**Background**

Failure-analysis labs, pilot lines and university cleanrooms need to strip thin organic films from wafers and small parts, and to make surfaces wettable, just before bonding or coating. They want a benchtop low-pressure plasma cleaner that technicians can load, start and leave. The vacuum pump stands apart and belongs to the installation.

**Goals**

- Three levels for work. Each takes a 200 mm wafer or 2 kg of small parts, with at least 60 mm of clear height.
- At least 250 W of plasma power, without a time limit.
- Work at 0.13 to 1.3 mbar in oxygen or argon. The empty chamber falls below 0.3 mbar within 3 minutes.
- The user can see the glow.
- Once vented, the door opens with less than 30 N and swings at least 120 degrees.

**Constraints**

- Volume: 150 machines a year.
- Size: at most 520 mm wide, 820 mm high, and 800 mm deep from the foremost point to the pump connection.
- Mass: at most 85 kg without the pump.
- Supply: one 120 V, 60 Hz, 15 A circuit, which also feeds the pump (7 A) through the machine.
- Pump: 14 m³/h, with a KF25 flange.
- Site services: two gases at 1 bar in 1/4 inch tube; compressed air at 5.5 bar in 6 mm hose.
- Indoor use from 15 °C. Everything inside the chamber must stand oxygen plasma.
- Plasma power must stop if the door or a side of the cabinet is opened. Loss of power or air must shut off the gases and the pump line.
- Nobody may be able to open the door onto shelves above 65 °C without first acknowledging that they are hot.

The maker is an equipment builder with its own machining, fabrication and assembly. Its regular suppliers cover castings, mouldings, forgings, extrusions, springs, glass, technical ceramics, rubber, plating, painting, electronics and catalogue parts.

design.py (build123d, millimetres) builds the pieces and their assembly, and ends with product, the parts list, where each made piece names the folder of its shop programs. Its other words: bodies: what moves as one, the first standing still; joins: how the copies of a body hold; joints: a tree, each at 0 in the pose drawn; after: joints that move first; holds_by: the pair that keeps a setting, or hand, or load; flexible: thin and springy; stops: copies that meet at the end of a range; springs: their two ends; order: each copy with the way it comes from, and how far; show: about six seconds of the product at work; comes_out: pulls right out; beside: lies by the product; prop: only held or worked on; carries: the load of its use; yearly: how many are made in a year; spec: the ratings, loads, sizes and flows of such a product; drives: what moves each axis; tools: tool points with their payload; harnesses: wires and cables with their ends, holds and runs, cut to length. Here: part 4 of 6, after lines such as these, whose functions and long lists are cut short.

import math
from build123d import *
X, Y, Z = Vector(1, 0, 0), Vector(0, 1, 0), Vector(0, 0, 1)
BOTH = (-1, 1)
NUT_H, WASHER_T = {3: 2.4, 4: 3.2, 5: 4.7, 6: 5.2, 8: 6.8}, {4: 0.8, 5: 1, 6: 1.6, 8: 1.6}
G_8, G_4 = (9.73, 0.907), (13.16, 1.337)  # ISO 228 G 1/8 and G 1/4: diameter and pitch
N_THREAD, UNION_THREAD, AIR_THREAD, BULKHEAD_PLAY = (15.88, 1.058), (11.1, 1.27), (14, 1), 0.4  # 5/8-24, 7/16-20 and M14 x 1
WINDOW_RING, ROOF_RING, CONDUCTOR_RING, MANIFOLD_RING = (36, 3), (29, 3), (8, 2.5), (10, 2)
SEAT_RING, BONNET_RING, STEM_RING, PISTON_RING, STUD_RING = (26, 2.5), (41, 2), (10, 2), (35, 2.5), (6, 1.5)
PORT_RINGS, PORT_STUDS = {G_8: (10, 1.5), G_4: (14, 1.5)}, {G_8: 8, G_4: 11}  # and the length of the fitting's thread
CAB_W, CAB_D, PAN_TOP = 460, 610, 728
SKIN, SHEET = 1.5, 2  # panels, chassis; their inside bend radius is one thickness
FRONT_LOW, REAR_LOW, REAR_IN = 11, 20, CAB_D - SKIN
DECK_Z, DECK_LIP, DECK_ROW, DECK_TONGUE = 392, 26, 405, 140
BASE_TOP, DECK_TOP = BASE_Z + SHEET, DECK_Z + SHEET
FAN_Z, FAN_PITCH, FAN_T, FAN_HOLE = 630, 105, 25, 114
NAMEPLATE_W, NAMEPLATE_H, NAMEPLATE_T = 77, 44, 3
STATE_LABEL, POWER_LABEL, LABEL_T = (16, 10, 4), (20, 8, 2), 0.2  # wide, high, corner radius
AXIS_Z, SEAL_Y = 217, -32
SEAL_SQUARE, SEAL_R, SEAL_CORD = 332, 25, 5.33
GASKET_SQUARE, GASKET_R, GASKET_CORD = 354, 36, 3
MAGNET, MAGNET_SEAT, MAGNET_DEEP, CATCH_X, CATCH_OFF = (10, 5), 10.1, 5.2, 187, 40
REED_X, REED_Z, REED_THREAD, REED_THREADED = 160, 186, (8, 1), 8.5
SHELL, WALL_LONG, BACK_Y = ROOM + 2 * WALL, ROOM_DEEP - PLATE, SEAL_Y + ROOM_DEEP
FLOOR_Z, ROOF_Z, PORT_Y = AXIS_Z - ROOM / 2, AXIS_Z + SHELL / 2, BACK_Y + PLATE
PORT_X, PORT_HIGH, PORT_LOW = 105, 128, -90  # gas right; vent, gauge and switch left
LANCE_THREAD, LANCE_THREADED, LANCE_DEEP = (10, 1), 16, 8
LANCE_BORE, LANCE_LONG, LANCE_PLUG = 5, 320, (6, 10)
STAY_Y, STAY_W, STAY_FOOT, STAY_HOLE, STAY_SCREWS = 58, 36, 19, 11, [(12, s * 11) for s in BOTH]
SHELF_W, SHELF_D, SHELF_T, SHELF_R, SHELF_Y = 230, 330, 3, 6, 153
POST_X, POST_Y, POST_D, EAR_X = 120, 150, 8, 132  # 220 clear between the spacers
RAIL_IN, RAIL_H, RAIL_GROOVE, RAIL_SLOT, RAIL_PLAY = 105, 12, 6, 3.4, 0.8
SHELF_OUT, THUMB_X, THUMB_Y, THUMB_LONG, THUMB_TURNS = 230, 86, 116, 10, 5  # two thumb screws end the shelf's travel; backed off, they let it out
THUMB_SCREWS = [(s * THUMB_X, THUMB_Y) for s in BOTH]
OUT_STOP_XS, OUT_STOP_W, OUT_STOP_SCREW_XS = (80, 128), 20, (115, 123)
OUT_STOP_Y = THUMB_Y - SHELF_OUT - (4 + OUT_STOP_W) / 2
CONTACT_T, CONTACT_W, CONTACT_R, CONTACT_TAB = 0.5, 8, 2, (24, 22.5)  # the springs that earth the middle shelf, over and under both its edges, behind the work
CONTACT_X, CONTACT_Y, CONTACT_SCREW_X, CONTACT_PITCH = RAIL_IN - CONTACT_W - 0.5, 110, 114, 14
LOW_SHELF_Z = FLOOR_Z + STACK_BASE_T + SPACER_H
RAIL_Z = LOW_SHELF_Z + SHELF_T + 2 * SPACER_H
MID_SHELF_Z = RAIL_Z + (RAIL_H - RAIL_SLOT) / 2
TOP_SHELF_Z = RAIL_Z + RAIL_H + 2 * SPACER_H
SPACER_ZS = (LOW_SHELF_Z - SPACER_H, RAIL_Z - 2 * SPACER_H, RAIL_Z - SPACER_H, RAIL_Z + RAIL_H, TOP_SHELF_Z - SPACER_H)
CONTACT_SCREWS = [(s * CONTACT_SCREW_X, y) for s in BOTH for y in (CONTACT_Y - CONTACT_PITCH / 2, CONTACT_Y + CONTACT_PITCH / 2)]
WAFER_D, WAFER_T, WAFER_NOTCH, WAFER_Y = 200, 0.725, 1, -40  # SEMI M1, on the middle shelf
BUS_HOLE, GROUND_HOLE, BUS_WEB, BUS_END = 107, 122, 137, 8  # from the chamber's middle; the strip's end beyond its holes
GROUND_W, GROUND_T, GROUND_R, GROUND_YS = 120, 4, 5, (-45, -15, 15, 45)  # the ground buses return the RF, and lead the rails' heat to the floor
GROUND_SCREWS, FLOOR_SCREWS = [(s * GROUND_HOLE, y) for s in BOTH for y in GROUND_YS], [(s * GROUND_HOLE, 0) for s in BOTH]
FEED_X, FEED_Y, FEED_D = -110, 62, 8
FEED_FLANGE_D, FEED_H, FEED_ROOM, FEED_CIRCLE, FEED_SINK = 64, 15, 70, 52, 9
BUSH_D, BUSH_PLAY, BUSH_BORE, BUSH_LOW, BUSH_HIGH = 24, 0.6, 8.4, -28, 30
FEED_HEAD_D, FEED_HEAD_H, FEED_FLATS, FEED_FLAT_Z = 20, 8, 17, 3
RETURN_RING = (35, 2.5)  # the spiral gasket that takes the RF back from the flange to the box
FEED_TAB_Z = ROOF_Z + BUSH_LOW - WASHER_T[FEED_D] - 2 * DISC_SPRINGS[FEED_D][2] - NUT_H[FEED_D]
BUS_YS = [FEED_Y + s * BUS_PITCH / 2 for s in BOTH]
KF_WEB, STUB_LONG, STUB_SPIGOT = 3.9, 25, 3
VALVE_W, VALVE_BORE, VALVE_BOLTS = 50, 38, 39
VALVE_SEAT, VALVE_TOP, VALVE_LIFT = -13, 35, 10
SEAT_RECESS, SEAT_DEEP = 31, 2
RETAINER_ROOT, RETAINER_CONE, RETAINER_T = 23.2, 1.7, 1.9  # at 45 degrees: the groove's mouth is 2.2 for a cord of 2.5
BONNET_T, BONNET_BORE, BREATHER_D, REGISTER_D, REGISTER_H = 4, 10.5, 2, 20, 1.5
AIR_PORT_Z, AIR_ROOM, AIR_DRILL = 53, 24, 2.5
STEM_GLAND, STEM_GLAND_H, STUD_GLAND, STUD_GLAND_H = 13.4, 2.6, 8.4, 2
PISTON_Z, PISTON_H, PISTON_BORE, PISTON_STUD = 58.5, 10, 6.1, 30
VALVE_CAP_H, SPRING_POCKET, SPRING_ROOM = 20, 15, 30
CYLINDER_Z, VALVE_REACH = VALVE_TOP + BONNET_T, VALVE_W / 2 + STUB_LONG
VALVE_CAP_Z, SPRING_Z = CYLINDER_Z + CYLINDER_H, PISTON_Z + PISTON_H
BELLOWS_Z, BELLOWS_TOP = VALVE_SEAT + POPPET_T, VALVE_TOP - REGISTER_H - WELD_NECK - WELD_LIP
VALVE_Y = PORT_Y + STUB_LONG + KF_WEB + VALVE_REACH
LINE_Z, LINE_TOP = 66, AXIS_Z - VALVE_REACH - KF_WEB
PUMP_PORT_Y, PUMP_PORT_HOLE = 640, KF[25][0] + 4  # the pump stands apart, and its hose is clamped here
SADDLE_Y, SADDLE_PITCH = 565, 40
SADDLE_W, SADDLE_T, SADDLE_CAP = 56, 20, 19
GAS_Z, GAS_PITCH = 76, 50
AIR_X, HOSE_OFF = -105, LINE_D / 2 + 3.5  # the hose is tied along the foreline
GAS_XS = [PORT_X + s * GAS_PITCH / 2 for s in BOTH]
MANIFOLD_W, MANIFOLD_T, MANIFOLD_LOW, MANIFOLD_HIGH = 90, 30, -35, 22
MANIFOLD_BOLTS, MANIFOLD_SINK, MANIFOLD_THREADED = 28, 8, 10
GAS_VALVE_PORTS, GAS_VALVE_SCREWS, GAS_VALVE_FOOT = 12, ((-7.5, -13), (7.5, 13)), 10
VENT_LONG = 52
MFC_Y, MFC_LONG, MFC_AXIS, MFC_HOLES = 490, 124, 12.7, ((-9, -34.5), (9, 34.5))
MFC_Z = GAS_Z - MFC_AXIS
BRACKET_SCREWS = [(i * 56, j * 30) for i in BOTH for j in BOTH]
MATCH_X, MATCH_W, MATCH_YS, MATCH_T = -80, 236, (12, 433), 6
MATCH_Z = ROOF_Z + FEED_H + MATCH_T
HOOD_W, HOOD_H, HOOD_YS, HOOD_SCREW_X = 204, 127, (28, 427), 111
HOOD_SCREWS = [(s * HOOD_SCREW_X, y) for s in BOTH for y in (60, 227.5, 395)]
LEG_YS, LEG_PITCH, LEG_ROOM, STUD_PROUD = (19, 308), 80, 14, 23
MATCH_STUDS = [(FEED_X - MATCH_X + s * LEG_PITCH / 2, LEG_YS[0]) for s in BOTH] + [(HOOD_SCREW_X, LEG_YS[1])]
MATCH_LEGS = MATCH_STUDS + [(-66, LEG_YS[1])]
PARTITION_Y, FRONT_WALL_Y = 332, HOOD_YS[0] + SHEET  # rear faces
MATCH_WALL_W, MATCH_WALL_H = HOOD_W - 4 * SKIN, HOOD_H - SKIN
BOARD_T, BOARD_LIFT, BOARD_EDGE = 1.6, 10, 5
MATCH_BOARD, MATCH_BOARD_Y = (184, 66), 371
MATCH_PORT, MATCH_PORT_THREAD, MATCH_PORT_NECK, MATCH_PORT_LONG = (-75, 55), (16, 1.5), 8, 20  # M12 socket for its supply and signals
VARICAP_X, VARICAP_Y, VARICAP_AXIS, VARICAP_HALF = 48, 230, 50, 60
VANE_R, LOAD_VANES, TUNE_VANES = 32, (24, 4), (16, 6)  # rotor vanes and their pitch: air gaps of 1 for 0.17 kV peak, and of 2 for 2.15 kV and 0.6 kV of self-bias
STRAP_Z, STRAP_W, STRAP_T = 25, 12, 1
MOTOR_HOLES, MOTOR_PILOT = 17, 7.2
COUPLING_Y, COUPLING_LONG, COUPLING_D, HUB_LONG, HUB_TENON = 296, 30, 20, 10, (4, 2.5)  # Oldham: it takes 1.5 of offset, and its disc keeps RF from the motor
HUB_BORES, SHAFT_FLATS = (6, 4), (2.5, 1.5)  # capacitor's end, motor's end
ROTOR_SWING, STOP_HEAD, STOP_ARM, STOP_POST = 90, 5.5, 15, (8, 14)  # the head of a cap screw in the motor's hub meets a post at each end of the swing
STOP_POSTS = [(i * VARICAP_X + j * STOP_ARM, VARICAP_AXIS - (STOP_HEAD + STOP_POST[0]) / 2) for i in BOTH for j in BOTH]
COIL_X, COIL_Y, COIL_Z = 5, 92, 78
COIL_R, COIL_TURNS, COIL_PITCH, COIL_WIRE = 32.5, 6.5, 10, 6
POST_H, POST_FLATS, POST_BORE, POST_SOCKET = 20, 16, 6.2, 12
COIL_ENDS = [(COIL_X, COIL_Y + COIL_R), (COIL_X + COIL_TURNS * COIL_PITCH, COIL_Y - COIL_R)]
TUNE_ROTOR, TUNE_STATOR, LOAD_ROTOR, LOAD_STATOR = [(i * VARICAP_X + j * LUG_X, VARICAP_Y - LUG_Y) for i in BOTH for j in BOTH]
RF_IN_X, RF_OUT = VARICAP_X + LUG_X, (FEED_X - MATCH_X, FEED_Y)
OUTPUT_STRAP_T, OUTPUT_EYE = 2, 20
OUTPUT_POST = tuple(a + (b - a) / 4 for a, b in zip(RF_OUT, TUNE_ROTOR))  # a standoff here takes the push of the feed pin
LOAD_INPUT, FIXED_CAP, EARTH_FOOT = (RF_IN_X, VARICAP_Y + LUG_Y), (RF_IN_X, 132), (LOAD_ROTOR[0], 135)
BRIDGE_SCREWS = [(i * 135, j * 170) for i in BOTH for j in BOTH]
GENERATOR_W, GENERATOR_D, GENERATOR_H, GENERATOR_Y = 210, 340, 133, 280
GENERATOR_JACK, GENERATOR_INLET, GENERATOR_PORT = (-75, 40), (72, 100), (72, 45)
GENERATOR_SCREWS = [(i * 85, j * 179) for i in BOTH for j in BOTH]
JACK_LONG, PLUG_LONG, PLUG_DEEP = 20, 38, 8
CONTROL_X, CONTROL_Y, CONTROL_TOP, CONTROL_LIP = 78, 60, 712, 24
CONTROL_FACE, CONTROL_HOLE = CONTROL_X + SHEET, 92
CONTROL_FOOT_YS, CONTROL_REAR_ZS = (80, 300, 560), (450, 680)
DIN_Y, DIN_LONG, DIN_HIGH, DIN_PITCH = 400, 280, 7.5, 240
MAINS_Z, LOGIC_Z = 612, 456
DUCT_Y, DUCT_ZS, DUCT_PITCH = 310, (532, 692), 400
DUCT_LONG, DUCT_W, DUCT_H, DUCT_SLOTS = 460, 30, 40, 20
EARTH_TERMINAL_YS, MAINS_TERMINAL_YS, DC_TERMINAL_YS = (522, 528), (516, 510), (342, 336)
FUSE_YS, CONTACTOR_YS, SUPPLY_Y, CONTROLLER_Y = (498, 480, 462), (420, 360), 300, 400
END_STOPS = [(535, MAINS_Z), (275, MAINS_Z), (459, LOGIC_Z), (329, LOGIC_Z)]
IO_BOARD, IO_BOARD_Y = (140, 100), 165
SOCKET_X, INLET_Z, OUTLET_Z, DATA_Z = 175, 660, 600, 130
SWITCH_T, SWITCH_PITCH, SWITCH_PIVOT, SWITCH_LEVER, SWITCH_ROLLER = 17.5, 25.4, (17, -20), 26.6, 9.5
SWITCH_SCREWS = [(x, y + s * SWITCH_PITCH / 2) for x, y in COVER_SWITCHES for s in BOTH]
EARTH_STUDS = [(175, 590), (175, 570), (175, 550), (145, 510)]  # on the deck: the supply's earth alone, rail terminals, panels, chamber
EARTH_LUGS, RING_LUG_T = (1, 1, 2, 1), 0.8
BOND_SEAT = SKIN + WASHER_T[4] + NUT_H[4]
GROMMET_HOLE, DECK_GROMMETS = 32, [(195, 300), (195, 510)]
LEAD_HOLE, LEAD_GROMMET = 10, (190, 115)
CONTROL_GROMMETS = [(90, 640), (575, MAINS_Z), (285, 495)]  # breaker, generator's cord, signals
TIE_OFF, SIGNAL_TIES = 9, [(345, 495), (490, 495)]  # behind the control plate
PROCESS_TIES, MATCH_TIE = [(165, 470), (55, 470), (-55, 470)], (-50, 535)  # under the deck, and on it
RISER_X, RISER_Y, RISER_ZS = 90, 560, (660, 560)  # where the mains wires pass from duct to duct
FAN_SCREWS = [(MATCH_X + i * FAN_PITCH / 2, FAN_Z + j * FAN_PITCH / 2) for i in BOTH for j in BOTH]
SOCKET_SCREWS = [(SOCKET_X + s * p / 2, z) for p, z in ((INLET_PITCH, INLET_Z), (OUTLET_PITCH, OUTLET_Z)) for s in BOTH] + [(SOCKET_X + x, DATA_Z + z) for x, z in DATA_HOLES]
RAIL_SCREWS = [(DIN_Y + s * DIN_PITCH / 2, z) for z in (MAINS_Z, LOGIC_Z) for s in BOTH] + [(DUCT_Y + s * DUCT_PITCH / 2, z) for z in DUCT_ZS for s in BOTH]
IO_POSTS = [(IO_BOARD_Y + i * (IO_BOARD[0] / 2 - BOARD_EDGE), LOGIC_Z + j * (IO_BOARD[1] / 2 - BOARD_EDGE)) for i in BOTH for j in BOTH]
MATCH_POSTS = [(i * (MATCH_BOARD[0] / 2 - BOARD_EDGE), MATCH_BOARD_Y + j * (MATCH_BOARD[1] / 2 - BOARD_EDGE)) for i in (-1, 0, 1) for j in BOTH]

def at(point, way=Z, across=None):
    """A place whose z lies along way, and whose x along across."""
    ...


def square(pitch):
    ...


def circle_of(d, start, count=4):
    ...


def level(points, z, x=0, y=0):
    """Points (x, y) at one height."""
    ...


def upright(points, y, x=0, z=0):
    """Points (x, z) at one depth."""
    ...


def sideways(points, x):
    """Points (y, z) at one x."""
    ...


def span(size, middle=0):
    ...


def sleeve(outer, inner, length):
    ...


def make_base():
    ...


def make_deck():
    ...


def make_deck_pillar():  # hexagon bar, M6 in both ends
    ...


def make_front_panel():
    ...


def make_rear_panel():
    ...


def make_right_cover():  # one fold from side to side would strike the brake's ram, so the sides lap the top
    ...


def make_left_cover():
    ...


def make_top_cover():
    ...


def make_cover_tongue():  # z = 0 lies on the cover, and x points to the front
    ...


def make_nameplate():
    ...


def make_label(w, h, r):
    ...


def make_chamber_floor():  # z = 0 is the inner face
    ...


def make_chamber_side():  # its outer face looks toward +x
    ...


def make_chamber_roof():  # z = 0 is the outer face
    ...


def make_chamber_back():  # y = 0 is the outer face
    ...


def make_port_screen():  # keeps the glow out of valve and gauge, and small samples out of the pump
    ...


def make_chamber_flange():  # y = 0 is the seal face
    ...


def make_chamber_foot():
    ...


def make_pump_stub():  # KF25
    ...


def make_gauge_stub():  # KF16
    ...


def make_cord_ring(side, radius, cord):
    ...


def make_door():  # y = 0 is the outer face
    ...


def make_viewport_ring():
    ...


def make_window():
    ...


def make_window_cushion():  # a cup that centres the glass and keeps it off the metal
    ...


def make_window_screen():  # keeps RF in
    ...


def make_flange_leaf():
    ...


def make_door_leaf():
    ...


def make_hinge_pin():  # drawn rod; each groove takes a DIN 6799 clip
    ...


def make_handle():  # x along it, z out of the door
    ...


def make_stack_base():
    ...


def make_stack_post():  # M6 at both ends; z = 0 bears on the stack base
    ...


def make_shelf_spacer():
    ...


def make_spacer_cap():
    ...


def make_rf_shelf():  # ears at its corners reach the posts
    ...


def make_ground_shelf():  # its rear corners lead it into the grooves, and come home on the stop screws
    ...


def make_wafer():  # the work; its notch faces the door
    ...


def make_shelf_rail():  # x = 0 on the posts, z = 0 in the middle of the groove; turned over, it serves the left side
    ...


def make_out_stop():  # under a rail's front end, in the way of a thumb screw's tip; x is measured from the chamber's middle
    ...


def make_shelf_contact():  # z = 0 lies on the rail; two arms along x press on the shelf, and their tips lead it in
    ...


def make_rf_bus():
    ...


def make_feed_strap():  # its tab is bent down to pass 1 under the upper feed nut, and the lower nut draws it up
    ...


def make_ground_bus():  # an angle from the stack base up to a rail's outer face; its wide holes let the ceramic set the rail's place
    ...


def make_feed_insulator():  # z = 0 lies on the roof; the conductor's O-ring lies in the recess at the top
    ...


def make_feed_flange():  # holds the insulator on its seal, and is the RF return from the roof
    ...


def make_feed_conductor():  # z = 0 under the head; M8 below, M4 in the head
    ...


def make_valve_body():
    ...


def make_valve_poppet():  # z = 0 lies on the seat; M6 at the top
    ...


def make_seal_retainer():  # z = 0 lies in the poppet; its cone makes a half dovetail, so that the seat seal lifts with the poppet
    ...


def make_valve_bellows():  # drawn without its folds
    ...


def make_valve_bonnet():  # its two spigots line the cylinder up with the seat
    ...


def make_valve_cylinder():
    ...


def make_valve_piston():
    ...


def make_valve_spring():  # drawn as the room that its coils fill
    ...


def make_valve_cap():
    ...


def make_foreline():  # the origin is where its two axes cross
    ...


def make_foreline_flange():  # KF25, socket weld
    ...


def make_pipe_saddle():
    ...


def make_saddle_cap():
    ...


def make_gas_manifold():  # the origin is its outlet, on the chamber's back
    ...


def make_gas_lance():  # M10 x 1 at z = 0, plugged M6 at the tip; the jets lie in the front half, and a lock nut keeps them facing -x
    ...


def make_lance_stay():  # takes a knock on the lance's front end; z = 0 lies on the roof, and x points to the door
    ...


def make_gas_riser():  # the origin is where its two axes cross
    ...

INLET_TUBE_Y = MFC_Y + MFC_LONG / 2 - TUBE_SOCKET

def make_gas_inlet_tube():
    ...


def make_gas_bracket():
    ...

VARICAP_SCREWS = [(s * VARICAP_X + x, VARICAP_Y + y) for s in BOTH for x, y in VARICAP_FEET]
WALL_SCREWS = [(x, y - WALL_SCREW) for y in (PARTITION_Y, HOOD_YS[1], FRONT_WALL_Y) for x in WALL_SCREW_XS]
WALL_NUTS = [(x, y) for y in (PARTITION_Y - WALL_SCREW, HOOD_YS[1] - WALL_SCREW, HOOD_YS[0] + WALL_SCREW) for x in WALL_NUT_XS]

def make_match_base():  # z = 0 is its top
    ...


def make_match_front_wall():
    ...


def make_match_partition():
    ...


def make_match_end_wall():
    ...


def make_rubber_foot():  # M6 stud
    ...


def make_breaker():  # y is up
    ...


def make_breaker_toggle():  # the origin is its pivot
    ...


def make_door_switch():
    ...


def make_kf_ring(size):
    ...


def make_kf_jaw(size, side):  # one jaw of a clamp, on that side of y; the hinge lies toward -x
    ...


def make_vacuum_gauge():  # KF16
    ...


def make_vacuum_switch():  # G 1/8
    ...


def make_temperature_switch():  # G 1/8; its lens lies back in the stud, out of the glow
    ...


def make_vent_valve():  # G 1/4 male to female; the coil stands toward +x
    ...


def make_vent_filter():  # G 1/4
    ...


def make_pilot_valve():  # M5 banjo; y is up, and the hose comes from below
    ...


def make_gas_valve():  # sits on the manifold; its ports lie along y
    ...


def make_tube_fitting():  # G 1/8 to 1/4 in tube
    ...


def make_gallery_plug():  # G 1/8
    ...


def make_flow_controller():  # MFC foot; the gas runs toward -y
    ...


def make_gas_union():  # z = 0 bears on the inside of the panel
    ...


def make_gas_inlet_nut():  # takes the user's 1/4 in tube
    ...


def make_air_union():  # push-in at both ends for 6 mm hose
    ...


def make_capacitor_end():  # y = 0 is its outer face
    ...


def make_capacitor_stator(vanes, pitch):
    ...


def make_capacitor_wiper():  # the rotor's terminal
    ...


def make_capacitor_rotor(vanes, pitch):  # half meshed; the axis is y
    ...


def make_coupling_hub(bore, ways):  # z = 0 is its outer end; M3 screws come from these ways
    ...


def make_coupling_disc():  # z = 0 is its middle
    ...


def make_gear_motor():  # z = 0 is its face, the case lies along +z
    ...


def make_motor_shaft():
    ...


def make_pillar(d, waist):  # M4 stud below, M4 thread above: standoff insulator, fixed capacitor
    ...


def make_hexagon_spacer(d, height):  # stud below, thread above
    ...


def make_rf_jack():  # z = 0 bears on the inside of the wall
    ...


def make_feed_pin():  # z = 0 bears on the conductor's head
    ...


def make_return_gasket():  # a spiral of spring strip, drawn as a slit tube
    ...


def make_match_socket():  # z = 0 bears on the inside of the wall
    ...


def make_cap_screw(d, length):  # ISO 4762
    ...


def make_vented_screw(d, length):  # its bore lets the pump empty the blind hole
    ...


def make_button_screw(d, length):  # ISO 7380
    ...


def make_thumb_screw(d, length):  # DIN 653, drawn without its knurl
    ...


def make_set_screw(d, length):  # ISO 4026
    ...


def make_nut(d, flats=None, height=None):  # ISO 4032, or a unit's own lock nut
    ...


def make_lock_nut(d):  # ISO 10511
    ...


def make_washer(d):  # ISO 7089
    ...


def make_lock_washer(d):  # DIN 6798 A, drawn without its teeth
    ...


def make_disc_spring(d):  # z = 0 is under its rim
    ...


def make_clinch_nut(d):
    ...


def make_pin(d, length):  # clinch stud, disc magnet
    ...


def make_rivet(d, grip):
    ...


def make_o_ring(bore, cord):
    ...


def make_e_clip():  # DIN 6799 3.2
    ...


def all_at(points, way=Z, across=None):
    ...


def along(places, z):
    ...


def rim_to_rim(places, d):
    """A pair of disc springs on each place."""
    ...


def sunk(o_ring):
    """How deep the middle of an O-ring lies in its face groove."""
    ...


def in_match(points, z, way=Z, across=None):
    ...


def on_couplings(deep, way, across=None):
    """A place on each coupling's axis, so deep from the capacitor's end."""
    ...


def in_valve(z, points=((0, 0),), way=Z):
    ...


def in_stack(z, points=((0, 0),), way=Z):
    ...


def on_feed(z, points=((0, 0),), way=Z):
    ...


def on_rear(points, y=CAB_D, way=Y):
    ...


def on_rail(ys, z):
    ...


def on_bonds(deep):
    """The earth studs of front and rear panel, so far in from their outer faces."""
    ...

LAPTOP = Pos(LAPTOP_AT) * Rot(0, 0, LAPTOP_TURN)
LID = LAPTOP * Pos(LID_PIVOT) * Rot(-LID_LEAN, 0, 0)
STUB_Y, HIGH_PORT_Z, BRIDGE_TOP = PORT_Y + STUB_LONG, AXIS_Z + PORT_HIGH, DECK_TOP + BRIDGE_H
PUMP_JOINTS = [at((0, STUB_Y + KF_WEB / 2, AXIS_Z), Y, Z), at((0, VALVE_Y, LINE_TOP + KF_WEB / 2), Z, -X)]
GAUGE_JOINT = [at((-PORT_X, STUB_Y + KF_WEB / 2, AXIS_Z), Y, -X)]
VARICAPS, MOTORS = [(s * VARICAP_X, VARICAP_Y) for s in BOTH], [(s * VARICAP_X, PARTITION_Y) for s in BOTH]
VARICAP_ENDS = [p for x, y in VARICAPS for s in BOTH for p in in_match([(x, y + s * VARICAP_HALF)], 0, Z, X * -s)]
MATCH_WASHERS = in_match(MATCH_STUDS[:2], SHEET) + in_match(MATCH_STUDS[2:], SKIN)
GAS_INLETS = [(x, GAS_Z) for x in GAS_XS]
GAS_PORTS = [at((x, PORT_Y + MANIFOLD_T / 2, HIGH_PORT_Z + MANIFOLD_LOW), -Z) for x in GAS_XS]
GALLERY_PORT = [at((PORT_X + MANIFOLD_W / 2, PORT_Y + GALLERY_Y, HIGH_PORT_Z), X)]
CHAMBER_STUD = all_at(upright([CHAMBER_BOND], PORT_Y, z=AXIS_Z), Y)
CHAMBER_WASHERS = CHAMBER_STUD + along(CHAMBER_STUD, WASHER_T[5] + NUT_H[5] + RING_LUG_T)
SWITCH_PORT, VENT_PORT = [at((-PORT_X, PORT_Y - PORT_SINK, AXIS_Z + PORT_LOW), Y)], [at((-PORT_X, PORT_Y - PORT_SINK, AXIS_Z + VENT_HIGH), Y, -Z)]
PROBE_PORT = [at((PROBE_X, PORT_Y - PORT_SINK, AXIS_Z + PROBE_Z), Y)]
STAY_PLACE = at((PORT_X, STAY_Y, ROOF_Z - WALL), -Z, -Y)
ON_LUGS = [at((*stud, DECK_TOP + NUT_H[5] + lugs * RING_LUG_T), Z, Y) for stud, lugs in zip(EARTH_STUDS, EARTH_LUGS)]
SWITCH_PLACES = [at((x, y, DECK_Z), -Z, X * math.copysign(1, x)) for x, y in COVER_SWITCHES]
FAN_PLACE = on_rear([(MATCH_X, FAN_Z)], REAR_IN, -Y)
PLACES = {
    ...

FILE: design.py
    "Shelf contact": [at((s * CONTACT_X, SHELF_Y + CONTACT_Y, RAIL_Z + (1 + up) * RAIL_H / 2), Z * up, Y * -s * up) for up in (1, -1) for s in BOTH],
    "Shelf contact screw": in_stack(RAIL_Z + RAIL_H + CONTACT_T, CONTACT_SCREWS),
    "Shelf contact nut": in_stack(RAIL_Z - CONTACT_T, CONTACT_SCREWS, -Z),
    "Out stop": [at((0, SHELF_Y + OUT_STOP_Y, RAIL_Z - SHELF_T), Z, X * s) for s in BOTH],
    "Out stop screw": in_stack(RAIL_Z - SHELF_T, [(s * x, OUT_STOP_Y) for s in BOTH for x in OUT_STOP_SCREW_XS], -Z),
    "Ground shelf": in_stack(MID_SHELF_Z),
    "Thumb screw": in_stack(MID_SHELF_Z + SHELF_T, THUMB_SCREWS),
    "Wafer": in_stack(MID_SHELF_Z + SHELF_T, [(0, WAFER_Y)]),
    "RF bus": [Pos(0, FEED_Y, LOW_SHELF_Z + SHELF_T)],
    "Feed strap": [Pos(0, FEED_Y, TOP_SHELF_Z + SHELF_T)],
    "RF bus screw": [Pos(-BUS_HOLE, y, z + SHELF_T + SHEET) for z in (LOW_SHELF_Z, TOP_SHELF_Z) for y in BUS_YS],
    "RF bus nut": [at((-BUS_HOLE, y, z), -Z) for z in (LOW_SHELF_Z, TOP_SHELF_Z - SHEET) for y in BUS_YS],
    "Ground bus": [at((0, SHELF_Y, SPACER_ZS[0]), Z, X * s) for s in BOTH],
    "Ground bus screw": in_stack(SPACER_ZS[0] + GROUND_T, GROUND_SCREWS) + [at((s * (EAR_X + GROUND_T), SHELF_Y + y, RAIL_Z + RAIL_H / 2), X * s) for s in BOTH for y in GROUND_YS],
    "Floor screw": in_stack(SPACER_ZS[0] + GROUND_T, FLOOR_SCREWS),
    "Insulator seal": on_feed(ROOF_Z - sunk(ROOF_RING)),
    "Feed insulator": on_feed(ROOF_Z),
    "Feed flange": on_feed(ROOF_Z),
    "Feed flange screw": on_feed(ROOF_Z + FEED_H - FEED_SINK, circle_of(FEED_CIRCLE, 45)),
    "Conductor seal": on_feed(ROOF_Z + BUSH_HIGH - sunk(CONDUCTOR_RING)),
    "Feed conductor": on_feed(ROOF_Z + BUSH_HIGH),
    "Feed pin": on_feed(ROOF_Z + BUSH_HIGH + FEED_HEAD_H),
    "Return gasket": on_feed(ROOF_Z + FEED_H - sunk(RETURN_RING)),
    "Feed washer": on_feed(ROOF_Z + BUSH_LOW, way=-Z) + on_feed(FEED_TAB_Z - SHEET, way=-Z),
    "Feed disc spring": rim_to_rim(on_feed(ROOF_Z + BUSH_LOW - WASHER_T[FEED_D], way=-Z), FEED_D),  # the hot conductor grows 0.07 more than the ceramic
    "Feed nut": on_feed(FEED_TAB_Z + NUT_H[FEED_D], way=-Z) + on_feed(FEED_TAB_Z - SHEET - WASHER_T[FEED_D], way=-Z),
    # vacuum
    "Valve body": in_valve(0),
    "Valve poppet": in_valve(VALVE_SEAT),
    "Seat seal": in_valve(VALVE_SEAT + SEAT_DEEP / 2),
    "Seal retainer": in_valve(VALVE_SEAT + SEAT_DEEP, way=-Z),
    "Retainer washer": in_valve(VALVE_SEAT + SEAT_DEEP - RETAINER_T, way=-Z),
    "Retainer screw": in_valve(VALVE_SEAT + SEAT_DEEP - RETAINER_T - WASHER_T[4], way=-Z),
    "Valve bellows": in_valve(BELLOWS_Z),
    "Bonnet seal": in_valve(VALVE_TOP - sunk(BONNET_RING)),
    "Valve bonnet": in_valve(VALVE_TOP),
    "Stem seal": in_valve(CYLINDER_Z + REGISTER_H + STEM_GLAND_H / 2),
    "Valve cylinder": in_valve(CYLINDER_Z),
    "Valve piston": in_valve(PISTON_Z),
    "Piston seal": in_valve(PISTON_Z + PISTON_H / 2),
    "Piston bore seal": in_valve(SPRING_Z - 1),
    "Piston washer": in_valve(SPRING_Z),
    "Piston nut": in_valve(SPRING_Z + WASHER_T[6]),
    "Valve spring": in_valve(SPRING_Z),
    "Valve cap": in_valve(VALVE_CAP_Z),
    "Valve screw": in_valve(VALVE_CAP_Z + VALVE_CAP_H, square(VALVE_BOLTS)),
    "Pilot valve": [at((0, VALVE_Y + VALVE_W / 2, AXIS_Z + AIR_PORT_Z), Y, -X)],
    "Foreline": [Pos(0, VALVE_Y, LINE_Z)],
    "Foreline flange": [at((0, VALVE_Y, LINE_TOP), -Z), at((0, PUMP_PORT_Y, LINE_Z), -Y)],
    "Pump centring ring": PUMP_JOINTS,
    "Pump line seal": PUMP_JOINTS,
    "Pump clamp": PUMP_JOINTS,
    "Pump clamp jaw": PUMP_JOINTS,
    "Pipe saddle": [Pos(0, SADDLE_Y, LINE_Z)],
    "Saddle cap": [Pos(0, SADDLE_Y, LINE_Z)],
    "Saddle screw": [Pos(x, SADDLE_Y, LINE_Z + SADDLE_CAP) for x in span(SADDLE_PITCH)],
    "Gauge centring ring": GAUGE_JOINT,
    "Gauge seal": GAUGE_JOINT,
    "Gauge clamp": GAUGE_JOINT,
    "Gauge clamp jaw": GAUGE_JOINT,
    "Vacuum gauge": [at((-PORT_X, STUB_Y + KF_WEB, AXIS_Z), Y)],
    "Vacuum switch": SWITCH_PORT,
    "Temperature switch": PROBE_PORT,
    "Port seal": along(SWITCH_PORT + GALLERY_PORT + GAS_PORTS + PROBE_PORT, sunk(PORT_RINGS[G_8])),
    "Vent valve": VENT_PORT,
    "Vent seal": along(VENT_PORT, sunk(PORT_RINGS[G_4])),
    "Vent filter": along(VENT_PORT, VENT_LONG),

    # gas and air
    "Gas lance": [at((PORT_X, BACK_Y + LANCE_DEEP, HIGH_PORT_Z), -Y)],
    "Lance nut": [at((PORT_X, BACK_Y, HIGH_PORT_Z), -Y)],
    "Lance stay": [STAY_PLACE],
    "Lance stay screw": [STAY_PLACE * Pos(p) for p in level(STAY_SCREWS, SHEET)],
    "Gas plug": [at((PORT_X, BACK_Y + LANCE_DEEP - LANCE_LONG, HIGH_PORT_Z), -Y)],
    "Gallery plug": GALLERY_PORT,
    "Manifold seal": [at((PORT_X, PORT_Y + sunk(MANIFOLD_RING), HIGH_PORT_Z), Y)],
    "Gas manifold": [Pos(PORT_X, PORT_Y, HIGH_PORT_Z)],
    "Manifold screw": [at((PORT_X, PORT_Y + MANIFOLD_T - MANIFOLD_SINK, z), Y) for z in span(MANIFOLD_BOLTS, HIGH_PORT_Z)],
    "Gas valve": [at((x, PORT_Y + MANIFOLD_T, HIGH_PORT_Z - GAS_VALVE_PORTS / 2), Y) for x in GAS_XS],
    "Gas valve screw": [at(p, Y) for x in GAS_XS for p in upright(GAS_VALVE_SCREWS, PORT_Y + MANIFOLD_T + GAS_VALVE_FOOT, x, HIGH_PORT_Z - GAS_VALVE_PORTS / 2)],
    "Tube fitting": GAS_PORTS,
    "Gas riser": [Pos(x, PORT_Y + MANIFOLD_T / 2, GAS_Z) for x in GAS_XS],
    "Gas bracket": [Pos(PORT_X, MFC_Y, BASE_TOP)],
    "Gas bracket screw": all_at(level(BRACKET_SCREWS, BASE_TOP + SHEET, PORT_X, MFC_Y)),
    "Flow controller": [Pos(x, MFC_Y, MFC_Z) for x in GAS_XS],
    "Flow controller screw": [at(p, -Z) for x in GAS_XS for p in level(MFC_HOLES, MFC_Z - SHEET, x, MFC_Y)],
    "Gas inlet tube": on_rear(GAS_INLETS, INLET_TUBE_Y),
    "Gas union": on_rear(GAS_INLETS, REAR_IN),
    "Gas union nut": on_rear(GAS_INLETS),
    "Gas inlet nut": on_rear(GAS_INLETS, REAR_IN + 14),
    "Air union": on_rear([(AIR_X, GAS_Z)]),
    "Air union nut": on_rear([(AIR_X, GAS_Z)], REAR_IN, -Y),
    # matching network
    "Match leg": all_at(level(MATCH_LEGS, ROOF_Z, MATCH_X)),
    "Match base": in_match([(0, 0)], 0),
    "Match stud": in_match(MATCH_STUDS, STUD_PROUD - MATCH_T),
    "Match washer": MATCH_WASHERS,
    "Match nut": along(MATCH_WASHERS, WASHER_T[4]),
    "Tune capacitor end": VARICAP_ENDS[:2],
    "Tune capacitor stator": in_match(VARICAPS[:1], 0),
    "Tune capacitor wiper": in_match(VARICAPS[:1], 0),
    "Tune capacitor rotor": in_match(VARICAPS[:1], VARICAP_AXIS),
    "Capacitor end": VARICAP_ENDS[2:],
    "Capacitor stator": in_match(VARICAPS[1:], 0),
    "Capacitor wiper": in_match(VARICAPS[1:], 0),
    "Capacitor rotor": in_match(VARICAPS[1:], VARICAP_AXIS),
    "Capacitor screw": in_match(VARICAP_SCREWS, 5),
    "Capacitor hub": on_couplings(0, Y, Z),
    "Coupling disc": on_couplings(COUPLING_LONG / 2, Y, Z),
    "Motor hub": on_couplings(COUPLING_LONG, -Y, X),
    "Coupling screw": along(on_couplings(HUB_LONG / 2, Z), SHAFT_FLATS[0] + 8) + along(on_couplings(COUPLING_LONG - HUB_LONG / 2, X), SHAFT_FLATS[1] + 8),
    "Rotor stop screw": along(on_couplings(COUPLING_LONG - HUB_LONG / 2, Z), HUB_BORES[1] / 2 + 12),
    "Match front wall": in_match([(0, FRONT_WALL_Y)], 0),
    "Match partition": in_match([(0, PARTITION_Y)], 0),
    "Rotor stop post": all_at(upright(STOP_POSTS, PARTITION_Y - SHEET, MATCH_X, MATCH_Z), -Y),
    "Stop post screw": all_at(upright(STOP_POSTS, PARTITION_Y, MATCH_X, MATCH_Z), Y),
    "Gear motor": in_match(MOTORS, VARICAP_AXIS, Y),
    "Motor shaft": in_match(MOTORS, VARICAP_AXIS, Y, -Z),
    "Motor screw": in_match([(u, y - SHEET) for x, y in MOTORS for u in span(MOTOR_HOLES, x)], VARICAP_AXIS, -Y),
    "Match end wall": in_match([(0, HOOD_YS[1])], 0),
    "Match wall screw": in_match(WALL_SCREWS, SHEET),
    "Wall clinch nut": in_match(WALL_NUTS, MATCH_WALL_H - SHEET, -Z),
    "RF jack": in_match([(RF_IN_X, HOOD_YS[1] - SHEET)], STRAP_Z, Y),
    "RF jack nut": in_match([(RF_IN_X, HOOD_YS[1])], STRAP_Z, Y),
    "Match socket": in_match([(MATCH_PORT[0], HOOD_YS[1] - SHEET)], MATCH_PORT[1], Y),
    "Match socket nut": in_match([(MATCH_PORT[0], HOOD_YS[1])], MATCH_PORT[1], Y),
    "Standoff insulator": in_match(COIL_ENDS + [OUTPUT_POST], 0),
    "Fixed capacitor": in_match([FIXED_CAP], 0),
    "Input strap": in_match([LOAD_INPUT], STRAP_Z),
    "Load strap": in_match([LOAD_STATOR], STRAP_Z),
    "Tune strap": in_match([TUNE_STATOR], STRAP_Z),
    "Output strap": in_match([RF_OUT], STRAP_Z),
    "Feed socket": in_match([RF_OUT], STRAP_Z),
    "Feed socket nut": in_match([RF_OUT], STRAP_Z + OUTPUT_STRAP_T),
    "Earth strap": in_match([EARTH_FOOT], 0, Z, Y),
    "Strap screw": in_match([TUNE_ROTOR, OUTPUT_POST], STRAP_Z + OUTPUT_STRAP_T) + in_match([TUNE_STATOR, LOAD_ROTOR, LOAD_STATOR, LOAD_INPUT, FIXED_CAP], STRAP_Z + STRAP_T)
                   + in_match([EARTH_FOOT], STRAP_T),
    "Coil terminal": in_match(COIL_ENDS[:1], STRAP_Z + STRAP_T, Z, Y) + in_match(COIL_ENDS[1:], STRAP_Z + STRAP_T, Z, -Y),
    "Coil screw": [p for (x, y), s in zip(COIL_ENDS, BOTH) for p in in_match([(x + s * (COIL_WIRE / 2 + 5), y)], STRAP_Z + STRAP_T + POST_H - POST_SOCKET / 2, X * s)],
    "Match coil": in_match([(COIL_X, COIL_Y)], COIL_Z, X),
    "Board spacer": in_match(MATCH_POSTS, 0),
    "Match board": in_match([(0, MATCH_BOARD_Y)], BOARD_LIFT),
    "Match board screw": in_match(MATCH_POSTS, BOARD_LIFT + BOARD_T),
    "Current transformer": in_match([(RF_IN_X, MATCH_BOARD_Y)], BOARD_LIFT + BOARD_T),
    "Match hood": in_match([(0, 0)], 0),
    "Hood top screw": in_match(WALL_NUTS, HOOD_H),
    "Hood screw": in_match(HOOD_SCREWS, SKIN),
    # generator and controls
    "Generator bridge": [Pos(MATCH_X, GENERATOR_Y, DECK_TOP)],
    "Bridge screw": all_at(level(BRIDGE_SCREWS, DECK_TOP + SHEET, MATCH_X, GENERATOR_Y)),
    "Bridge clinch nut": all_at(level(GENERATOR_SCREWS, BRIDGE_TOP - SHEET, MATCH_X, GENERATOR_Y), -Z),
    "RF generator": [Pos(MATCH_X, GENERATOR_Y, BRIDGE_TOP)],
    "Generator screw": all_at(level(GENERATOR_SCREWS, BRIDGE_TOP + 2, MATCH_X, GENERATOR_Y)),
    "RF plug": all_at(upright([GENERATOR_JACK], GENERATOR_Y + GENERATOR_D / 2 + JACK_LONG - PLUG_DEEP, MATCH_X, BRIDGE_TOP),
                      Y) + in_match([(RF_IN_X, HOOD_YS[1] - SHEET + JACK_LONG - PLUG_DEEP)], STRAP_Z, Y),
    "Tie mount": [at((CONTROL_FACE, RISER_Y, z), X) for z in RISER_ZS] + all_at(sideways(SIGNAL_TIES, CONTROL_X), -X, Z)
                 + all_at(level(PROCESS_TIES, DECK_Z), -Z, Y) + all_at(level([MATCH_TIE], DECK_TOP), Z, Y),
    "Control plate": [Pos(CONTROL_X, 0, 0)],
    "Control plate screw": [Pos(CONTROL_HOLE, y, DECK_TOP + SHEET) for y in CONTROL_FOOT_YS],
    "Rail clinch nut": all_at(sideways(RAIL_SCREWS, CONTROL_X), -X),
    "DIN rail": [at((CONTROL_FACE, DIN_Y, z), X) for z in (MAINS_Z, LOGIC_Z)],
    "Wire duct": [at((CONTROL_FACE, DUCT_Y, z), X) for z in DUCT_ZS],
    "Duct lid": [at((CONTROL_FACE + DUCT_H, DUCT_Y, z), X) for z in DUCT_ZS],
    "Rail screw": [at((CONTROL_FACE + (1.5 if z in DUCT_ZS else 1), y, z), X) for y, z in RAIL_SCREWS],
    "Earth terminal": on_rail(EARTH_TERMINAL_YS, MAINS_Z),
    "Terminal": on_rail(MAINS_TERMINAL_YS, MAINS_Z) + on_rail(DC_TERMINAL_YS, LOGIC_Z),
    "End stop": [p for y, z in END_STOPS for p in on_rail([y], z)],
    "Fuse holder": on_rail(FUSE_YS, MAINS_Z),
    "Contactor": on_rail(CONTACTOR_YS, MAINS_Z),
    "Power supply": on_rail([SUPPLY_Y], MAINS_Z),
    "Logic controller": on_rail([CONTROLLER_Y], LOGIC_Z),
    "Board standoff": all_at(sideways(IO_POSTS, CONTROL_X), X),
    "Interface board": [at((CONTROL_FACE + BOARD_LIFT, IO_BOARD_Y, LOGIC_Z), X)],
    "Interface board screw": all_at(sideways(IO_POSTS, CONTROL_FACE + BOARD_LIFT + BOARD_T), X),
    "Earth stud": all_at(level(EARTH_STUDS, DECK_Z)),
    "Earth washer": ON_LUGS,
    "Earth nut": all_at(level(EARTH_STUDS, DECK_TOP)) + along(ON_LUGS, WASHER_T[5]),
    "Bond stud": on_bonds(0),
    "Bond washer": on_bonds(SKIN) + on_bonds(BOND_SEAT + RING_LUG_T),
    "Bond nut": on_bonds(SKIN + WASHER_T[4]) + on_bonds(BOND_SEAT + RING_LUG_T + WASHER_T[4]),
    "Chamber stud": along(CHAMBER_STUD, 17),
    "Chamber bond washer": CHAMBER_WASHERS,
    "Chamber bond nut": along(CHAMBER_WASHERS, WASHER_T[5]),
    "Grommet": all_at(level(DECK_GROMMETS, DECK_Z)) + all_at(sideways(CONTROL_GROMMETS, CONTROL_X), X),
    "Lead grommet": all_at(level([LEAD_GROMMET], DECK_Z)),
    "Cover switch": SWITCH_PLACES,
    "Switch lever": SWITCH_PLACES,
    "Switch screw": all_at(level(SWITCH_SCREWS, DECK_TOP)),
    "Switch nut": all_at(level(SWITCH_SCREWS, DECK_Z - SWITCH_T), -Z),
    "Fan": FAN_PLACE,
    "Fan rotor": FAN_PLACE,
    "Fan guard": on_rear([(MATCH_X, FAN_Z)]) + on_rear([(MATCH_X, FAN_Z)], REAR_IN - FAN_T, -Y),
    "Fan screw": on_rear(FAN_SCREWS, CAB_D + SKIN),
    "Fan nut": on_rear(FAN_SCREWS, REAR_IN - FAN_T - SKIN, -Y),
    "Mains inlet": on_rear([(SOCKET_X, INLET_Z)]),
    "Pump outlet": on_rear([(SOCKET_X, OUTLET_Z)]),
    "Data socket": on_rear([(SOCKET_X, DATA_Z)]),
    "Socket screw": on_rear(SOCKET_SCREWS, CAB_D + 3),
    "Socket nut": on_rear(SOCKET_SCREWS, REAR_IN, -Y),
    # laptop
    "Laptop base": [LAPTOP],
    "Laptop lid": [LID],
    "Laptop screen": [LID],
}


def placed(name, piece):
    return [place * piece for place in PLACES[name]]


if __name__ == "__main__":
    assembly = Compound(children=[
        *placed("Base", make_base()),  # Base
        *placed("Rubber foot", make_rubber_foot()),  # Rubber foot
        *placed("Foot clinch nut", make_clinch_nut(6)),  # Foot clinch nut
        *placed("Chamber clinch nut", make_clinch_nut(6)),  # Chamber clinch nut
        *placed("Base clinch nut", make_clinch_nut(4)),  # Base clinch nut
        *placed("Deck", make_deck()),  # Deck
        *placed("Deck clinch nut", make_clinch_nut(4)),  # Deck clinch nut
        *placed("Deck pillar", make_deck_pillar()),  # Deck pillar
        *placed("Pillar screw", make_cap_screw(6, 16)),  # Pillar screw
        *placed("Front panel", make_front_panel()),  # Front panel
        *placed("Front stud", make_pin(4, 10)),  # Front stud
        *placed("Front nut", make_nut(4)),  # Front nut
        *placed("Rear panel", make_rear_panel()),  # Rear panel
        *placed("Rear clinch nut", make_clinch_nut(4)),  # Rear clinch nut
        *placed("Rear screw", make_button_screw(4, 8)),  # Rear screw
        *placed("Left cover", make_left_cover()),  # Left cover
        *placed("Right cover", make_right_cover()),  # Right cover
        *placed("Top cover", make_top_cover()),  # Top cover
        *placed("Cover tongue", make_cover_tongue()),  # Cover tongue
        *placed("Cover clinch nut", make_clinch_nut(4)),  # Cover clinch nut
        *placed("Cover screw", make_button_screw(4, 8)),  # Cover screw
        *placed("Nameplate", make_nameplate()),  # Nameplate
        *placed("Nameplate rivet", make_rivet(2, NAMEPLATE_T + SKIN)),  # Nameplate rivet
        *placed("State label", make_label(*STATE_LABEL)),  # State label
        *placed("Power label", make_label(*POWER_LABEL)),  # Power label
        *placed("Breaker", make_breaker()),  # Breaker
        *placed("Breaker toggle", make_breaker_toggle()),  # Breaker toggle
        *placed("Breaker screw", make_button_screw(4, 6)),  # Breaker screw
        *placed("Chamber floor", make_chamber_floor()),  # Chamber floor
        *placed("Chamber side", make_chamber_side()),  # Chamber side
        *placed("Chamber roof", make_chamber_roof()),  # Chamber roof
        *placed("Chamber back", make_chamber_back()),  # Chamber back
        *placed("Chamber flange", make_chamber_flange()),  # Chamber flange
        *placed("Chamber foot", make_chamber_foot()),  # Chamber foot
        *placed("Chamber bolt", make_cap_screw(6, 12)),  # Chamber bolt
        *placed("Pump stub", make_pump_stub()),  # Pump stub
        *placed("Gauge stub", make_gauge_stub()),  # Gauge stub
        *placed("Port screen", make_port_screen()),  # Port screen
        *placed("Port screen screw", make_vented_screw(4, 8)),  # Port screen screw
        *placed("Door seal", make_cord_ring(SEAL_SQUARE - 0.8, SEAL_R - 0.4, SEAL_CORD)),  # Door seal
        *placed("RF gasket", make_cord_ring(GASKET_SQUARE, GASKET_R, GASKET_CORD)),  # RF gasket
        *placed("Door switch", make_door_switch()),  # Door switch
        *placed("Door switch nut", make_nut(REED_THREAD[0], 13, 4)),  # Door switch nut
        *placed("Door", make_door()),  # Door
        *placed("Window seal", make_o_ring(*WINDOW_RING)),  # Window seal
        *placed("Window", make_window()),  # Window
        *placed("Window cushion", make_window_cushion()),  # Window cushion
        *placed("Window screen", make_window_screen()),  # Window screen
        *placed("Viewport ring", make_viewport_ring()),  # Viewport ring
        *placed("Viewport screw", make_cap_screw(6, 20)),  # Viewport screw
        *placed("Handle", make_handle()),  # Handle
        *placed("Handle screw", make_cap_screw(6, 20)),  # Handle screw
        *placed("Door magnet", make_pin(*MAGNET)),  # Door magnet
        *placed("Catch magnet", make_pin(*MAGNET)),  # Catch magnet
        *placed("Flange leaf", make_flange_leaf()),  # Flange leaf
        *placed("Door leaf", make_door_leaf()),  # Door leaf
        *placed("Hinge washer", make_washer(4)),  # Hinge washer
        *placed("Hinge pin", make_hinge_pin()),  # Hinge pin
        *placed("Hinge clip", make_e_clip()),  # Hinge clip
        *placed("Flange leaf screw", make_button_screw(4, 12)),  # Flange leaf screw
        *placed("Door leaf screw", make_cap_screw(4, 12)),  # Door leaf screw
        *placed("Stack base", make_stack_base()),  # Stack base
        *placed("Stack screw", make_vented_screw(4, 14)),  # Stack screw
        *placed("Stack locating screw", make_vented_screw(4, 6)),  # Stack locating screw
        *placed("Stack post", make_stack_post()),  # Stack post
        *placed("Shelf spacer", make_shelf_spacer()),  # Shelf spacer
        *placed("Spacer cap", make_spacer_cap()),  # Spacer cap
        *placed("Post washer", make_washer(6)),  # Post washer
        *placed("Post disc spring", make_disc_spring(6)),  # Post disc spring
        *placed("Post nut", make_nut(6)),  # Post nut
        *placed("RF shelf", make_rf_shelf()),  # RF shelf
        *placed("Shelf rail", make_shelf_rail()),  # Shelf rail
        *placed("Shelf stop screw", make_button_screw(3, 12)),  # Shelf stop screw
        *placed("Shelf contact", make_shelf_contact()),  # Shelf contact
        *placed("Shelf contact screw", make_button_screw(3, 16)),  # Shelf contact screw
        *placed("Shelf contact nut", make_nut(3)),  # Shelf contact nut
        *placed("Out stop", make_out_stop()),  # Out stop
        *placed("Out stop screw", make_button_screw(3, 10)),  # Out stop screw
        *placed("Ground shelf", make_ground_shelf()),  # Ground shelf
        *placed("Thumb screw", make_thumb_screw(4, THUMB_LONG)),  # Thumb screw
        *placed("Wafer", make_wafer()),  # Wafer
        *placed("RF bus", make_rf_bus()),  # RF bus
        *placed("Feed strap", make_feed_strap()),  # Feed strap
        *placed("RF bus screw", make_cap_screw(4, 12)),  # RF bus screw
        *placed("RF bus nut", make_nut(4)),  # RF bus nut
        *placed("Ground bus", make_ground_bus()),  # Ground bus
        *placed("Ground bus screw", make_vented_screw(4, 10)),  # Ground bus screw
        *placed("Floor screw", make_vented_screw(4, 18)),  # Floor screw
        *placed("Insulator seal", make_o_ring(*ROOF_RING)),  # Insulator seal
        *placed("Feed insulator", make_feed_insulator()),  # Feed insulator
        *placed("Feed flange", make_feed_flange()),  # Feed flange
        *placed("Feed flange screw", make_cap_screw(4, 12)),  # Feed flange screw
        *placed("Conductor seal", make_o_ring(*CONDUCTOR_RING)),  # Conductor seal
        *placed("Feed conductor", make_feed_conductor()),  # Feed conductor
        *placed("Feed pin", make_feed_pin()),  # Feed pin
        *placed("Return gasket", make_return_gasket()),  # Return gasket
        *placed("Feed washer", make_washer(8)),  # Feed washer
        *placed("Feed disc spring", make_disc_spring(FEED_D)),  # Feed disc spring
        *placed("Feed nut", make_nut(8)),  # Feed nut
        *placed("Valve body", make_valve_body()),  # Valve body
        *placed("Valve poppet", make_valve_poppet()),  # Valve poppet
        *placed("Seat seal", make_o_ring(*SEAT_RING)),  # Seat seal
        *placed("Seal retainer", make_seal_retainer()),  # Seal retainer
        *placed("Retainer washer", make_lock_washer(4)),  # Retainer washer
        *placed("Retainer screw", make_vented_screw(4, 8)),  # Retainer screw
        *placed("Valve bellows", make_valve_bellows()),  # Valve bellows
        *placed("Bonnet seal", make_o_ring(*BONNET_RING)),  # Bonnet seal
        *placed("Valve bonnet", make_valve_bonnet()),  # Valve bonnet
        *placed("Stem seal", make_o_ring(*STEM_RING)),  # Stem seal
        *placed("Valve cylinder", make_valve_cylinder()),  # Valve cylinder
        *placed("Valve piston", make_valve_piston()),  # Valve piston
        *placed("Piston seal", make_o_ring(*PISTON_RING)),  # Piston seal
        *placed("Piston bore seal", make_o_ring(*STUD_RING)),  # Piston bore seal
        *placed("Piston washer", make_washer(6)),  # Piston washer
        *placed("Piston nut", make_lock_nut(6)),  # Piston nut
        *placed("Valve spring", make_valve_spring()),  # Valve spring
        *placed("Valve cap", make_valve_cap()),  # Valve cap
        *placed("Valve screw", make_cap_screw(4, 80)),  # Valve screw
        *placed("Pilot valve", make_pilot_valve()),  # Pilot valve
        *placed("Foreline", make_foreline()),  # Foreline
        *placed("Foreline flange", make_foreline_flange()),  # Foreline flange
        *placed("Pump centring ring", make_kf_ring(25)),  # Pump centring ring
        *placed("Pump line seal", make_o_ring(28, 5)),  # Pump line seal
        *placed("Pump clamp", make_kf_jaw(25, 1)),  # Pump clamp
        *placed("Pump clamp jaw", make_kf_jaw(25, -1)),  # Pump clamp jaw
        *placed("Pipe saddle", make_pipe_saddle()),  # Pipe saddle
        *placed("Saddle cap", make_saddle_cap()),  # Saddle cap
        *placed("Saddle screw", make_cap_screw(4, 70)),  # Saddle screw
        *placed("Gauge centring ring", make_kf_ring(16)),  # Gauge centring ring
        *placed("Gauge seal", make_o_ring(18, 5)),  # Gauge seal
        *placed("Gauge clamp", make_kf_jaw(16, 1)),  # Gauge clamp
        *placed("Gauge clamp jaw", make_kf_jaw(16, -1)),  # Gauge clamp jaw
        *placed("Vacuum gauge", make_vacuum_gauge()),  # Vacuum gauge
        *placed("Vacuum switch", make_vacuum_switch()),  # Vacuum switch
        *placed("Temperature switch", make_temperature_switch()),  # Temperature switch
        *placed("Port seal", make_o_ring(*PORT_RINGS[G_8])),  # Port seal
        *placed("Vent valve", make_vent_valve()),  # Vent valve
        *placed("Vent seal", make_o_ring(*PORT_RINGS[G_4])),  # Vent seal
        *placed("Vent filter", make_vent_filter()),  # Vent filter
        *placed("Gas lance", make_gas_lance()),  # Gas lance
        *placed("Lance nut", make_nut(LANCE_THREAD[0], 16, 5)),  # Lance nut
        *placed("Lance stay", make_lance_stay()),  # Lance stay
        *placed("Lance stay screw", make_vented_screw(4, 8)),  # Lance stay screw
        *placed("Gas plug", make_cap_screw(6, 8)),  # Gas plug
        *placed("Gallery plug", make_gallery_plug()),  # Gallery plug
        *placed("Manifold seal", make_o_ring(*MANIFOLD_RING)),  # Manifold seal
        *placed("Gas manifold", make_gas_manifold()),  # Gas manifold
        *placed("Manifold screw", make_cap_screw(5, 30)),  # Manifold screw
        *placed("Gas valve", make_gas_valve()),  # Gas valve
        *placed("Gas valve screw", make_cap_screw(3, 16)),  # Gas valve screw
        *placed("Tube fitting", make_tube_fitting()),  # Tube fitting
        *placed("Gas riser", make_gas_riser()),  # Gas riser
        *placed("Gas bracket", make_gas_bracket()),  # Gas bracket
        *placed("Gas bracket screw", make_button_screw(4, 8)),  # Gas bracket screw
        *placed("Flow controller", make_flow_controller()),  # Flow controller
        *placed("Flow controller screw", make_button_screw(4, 8)),  # Flow controller screw
        *placed("Gas inlet tube", make_gas_inlet_tube()),  # Gas inlet tube
        *placed("Gas union", make_gas_union()),  # Gas union
        *placed("Gas union nut", make_nut(UNION_THREAD[0], 16, 4)),  # Gas union nut
        *placed("Gas inlet nut", make_gas_inlet_nut()),  # Gas inlet nut
        *placed("Air union", make_air_union()),  # Air union
        *placed("Air union nut", make_nut(AIR_THREAD[0], 17, 4)),  # Air union nut
        *placed("Match leg", make_hexagon_spacer(4, FEED_H)),  # Match leg
        *placed("Match base", make_match_base()),  # Match base
        *placed("Match stud", make_set_screw(4, 30)),  # Match stud
        *placed("Match washer", make_lock_washer(4)),  # Match washer
        *placed("Match nut", make_nut(4)),  # Match nut
        *placed("Tune capacitor end", make_capacitor_end()),  # Tune capacitor end
        *placed("Tune capacitor stator", make_capacitor_stator(*TUNE_VANES)),  # Tune capacitor stator
        *placed("Tune capacitor wiper", make_capacitor_wiper()),  # Tune capacitor wiper
        *placed("Tune capacitor rotor", make_capacitor_rotor(*TUNE_VANES)),  # Tune capacitor rotor
        *placed("Capacitor end", make_capacitor_end()),  # Capacitor end
        *placed("Capacitor stator", make_capacitor_stator(*LOAD_VANES)),  # Capacitor stator
        *placed("Capacitor wiper", make_capacitor_wiper()),  # Capacitor wiper
        *placed("Capacitor rotor", make_capacitor_rotor(*LOAD_VANES)),  # Capacitor rotor
        *placed("Capacitor screw", make_cap_screw(4, 10)),  # Capacitor screw
        *placed("Capacitor hub", make_coupling_hub(HUB_BORES[0], [X])),  # Capacitor hub
        *placed("Coupling disc", make_coupling_disc()),  # Coupling disc
        *placed("Motor hub", make_coupling_hub(HUB_BORES[1], [X, Y])),  # Motor hub
        *placed("Coupling screw", make_set_screw(3, 8)),  # Coupling screw
        *placed("Rotor stop screw", make_cap_screw(3, 12)),  # Rotor stop screw
        *placed("Match front wall", make_match_front_wall()),  # Match front wall
        *placed("Match partition", make_match_partition()),  # Match partition
        *placed("Rotor stop post", sleeve(STOP_POST[0], 3, STOP_POST[1])),  # Rotor stop post
        *placed("Stop post screw", make_button_screw(3, 8)),  # Stop post screw
        *placed("Gear motor", make_gear_motor()),  # Gear motor
        *placed("Motor shaft", make_motor_shaft()),  # Motor shaft

        *placed("Motor screw", make_button_screw(3, 6)),  # Motor screw
        *placed("Match end wall", make_match_end_wall()),  # Match end wall
        *placed("Match wall screw", make_button_screw(4, 6)),  # Match wall screw
        *placed("Wall clinch nut", make_clinch_nut(4)),  # Wall clinch nut
        *placed("RF jack", make_rf_jack()),  # RF jack
        *placed("RF jack nut", make_nut(N_THREAD[0], 19, 3)),  # RF jack nut
        *placed("Match socket", make_match_socket()),  # Match socket
        *placed("Match socket nut", make_nut(MATCH_PORT_THREAD[0], 19, 3)),  # Match socket nut
        *placed("Standoff insulator", make_pillar(14, 12)),  # Standoff insulator
        *placed("Fixed capacitor", make_pillar(12, 26)),  # Fixed capacitor
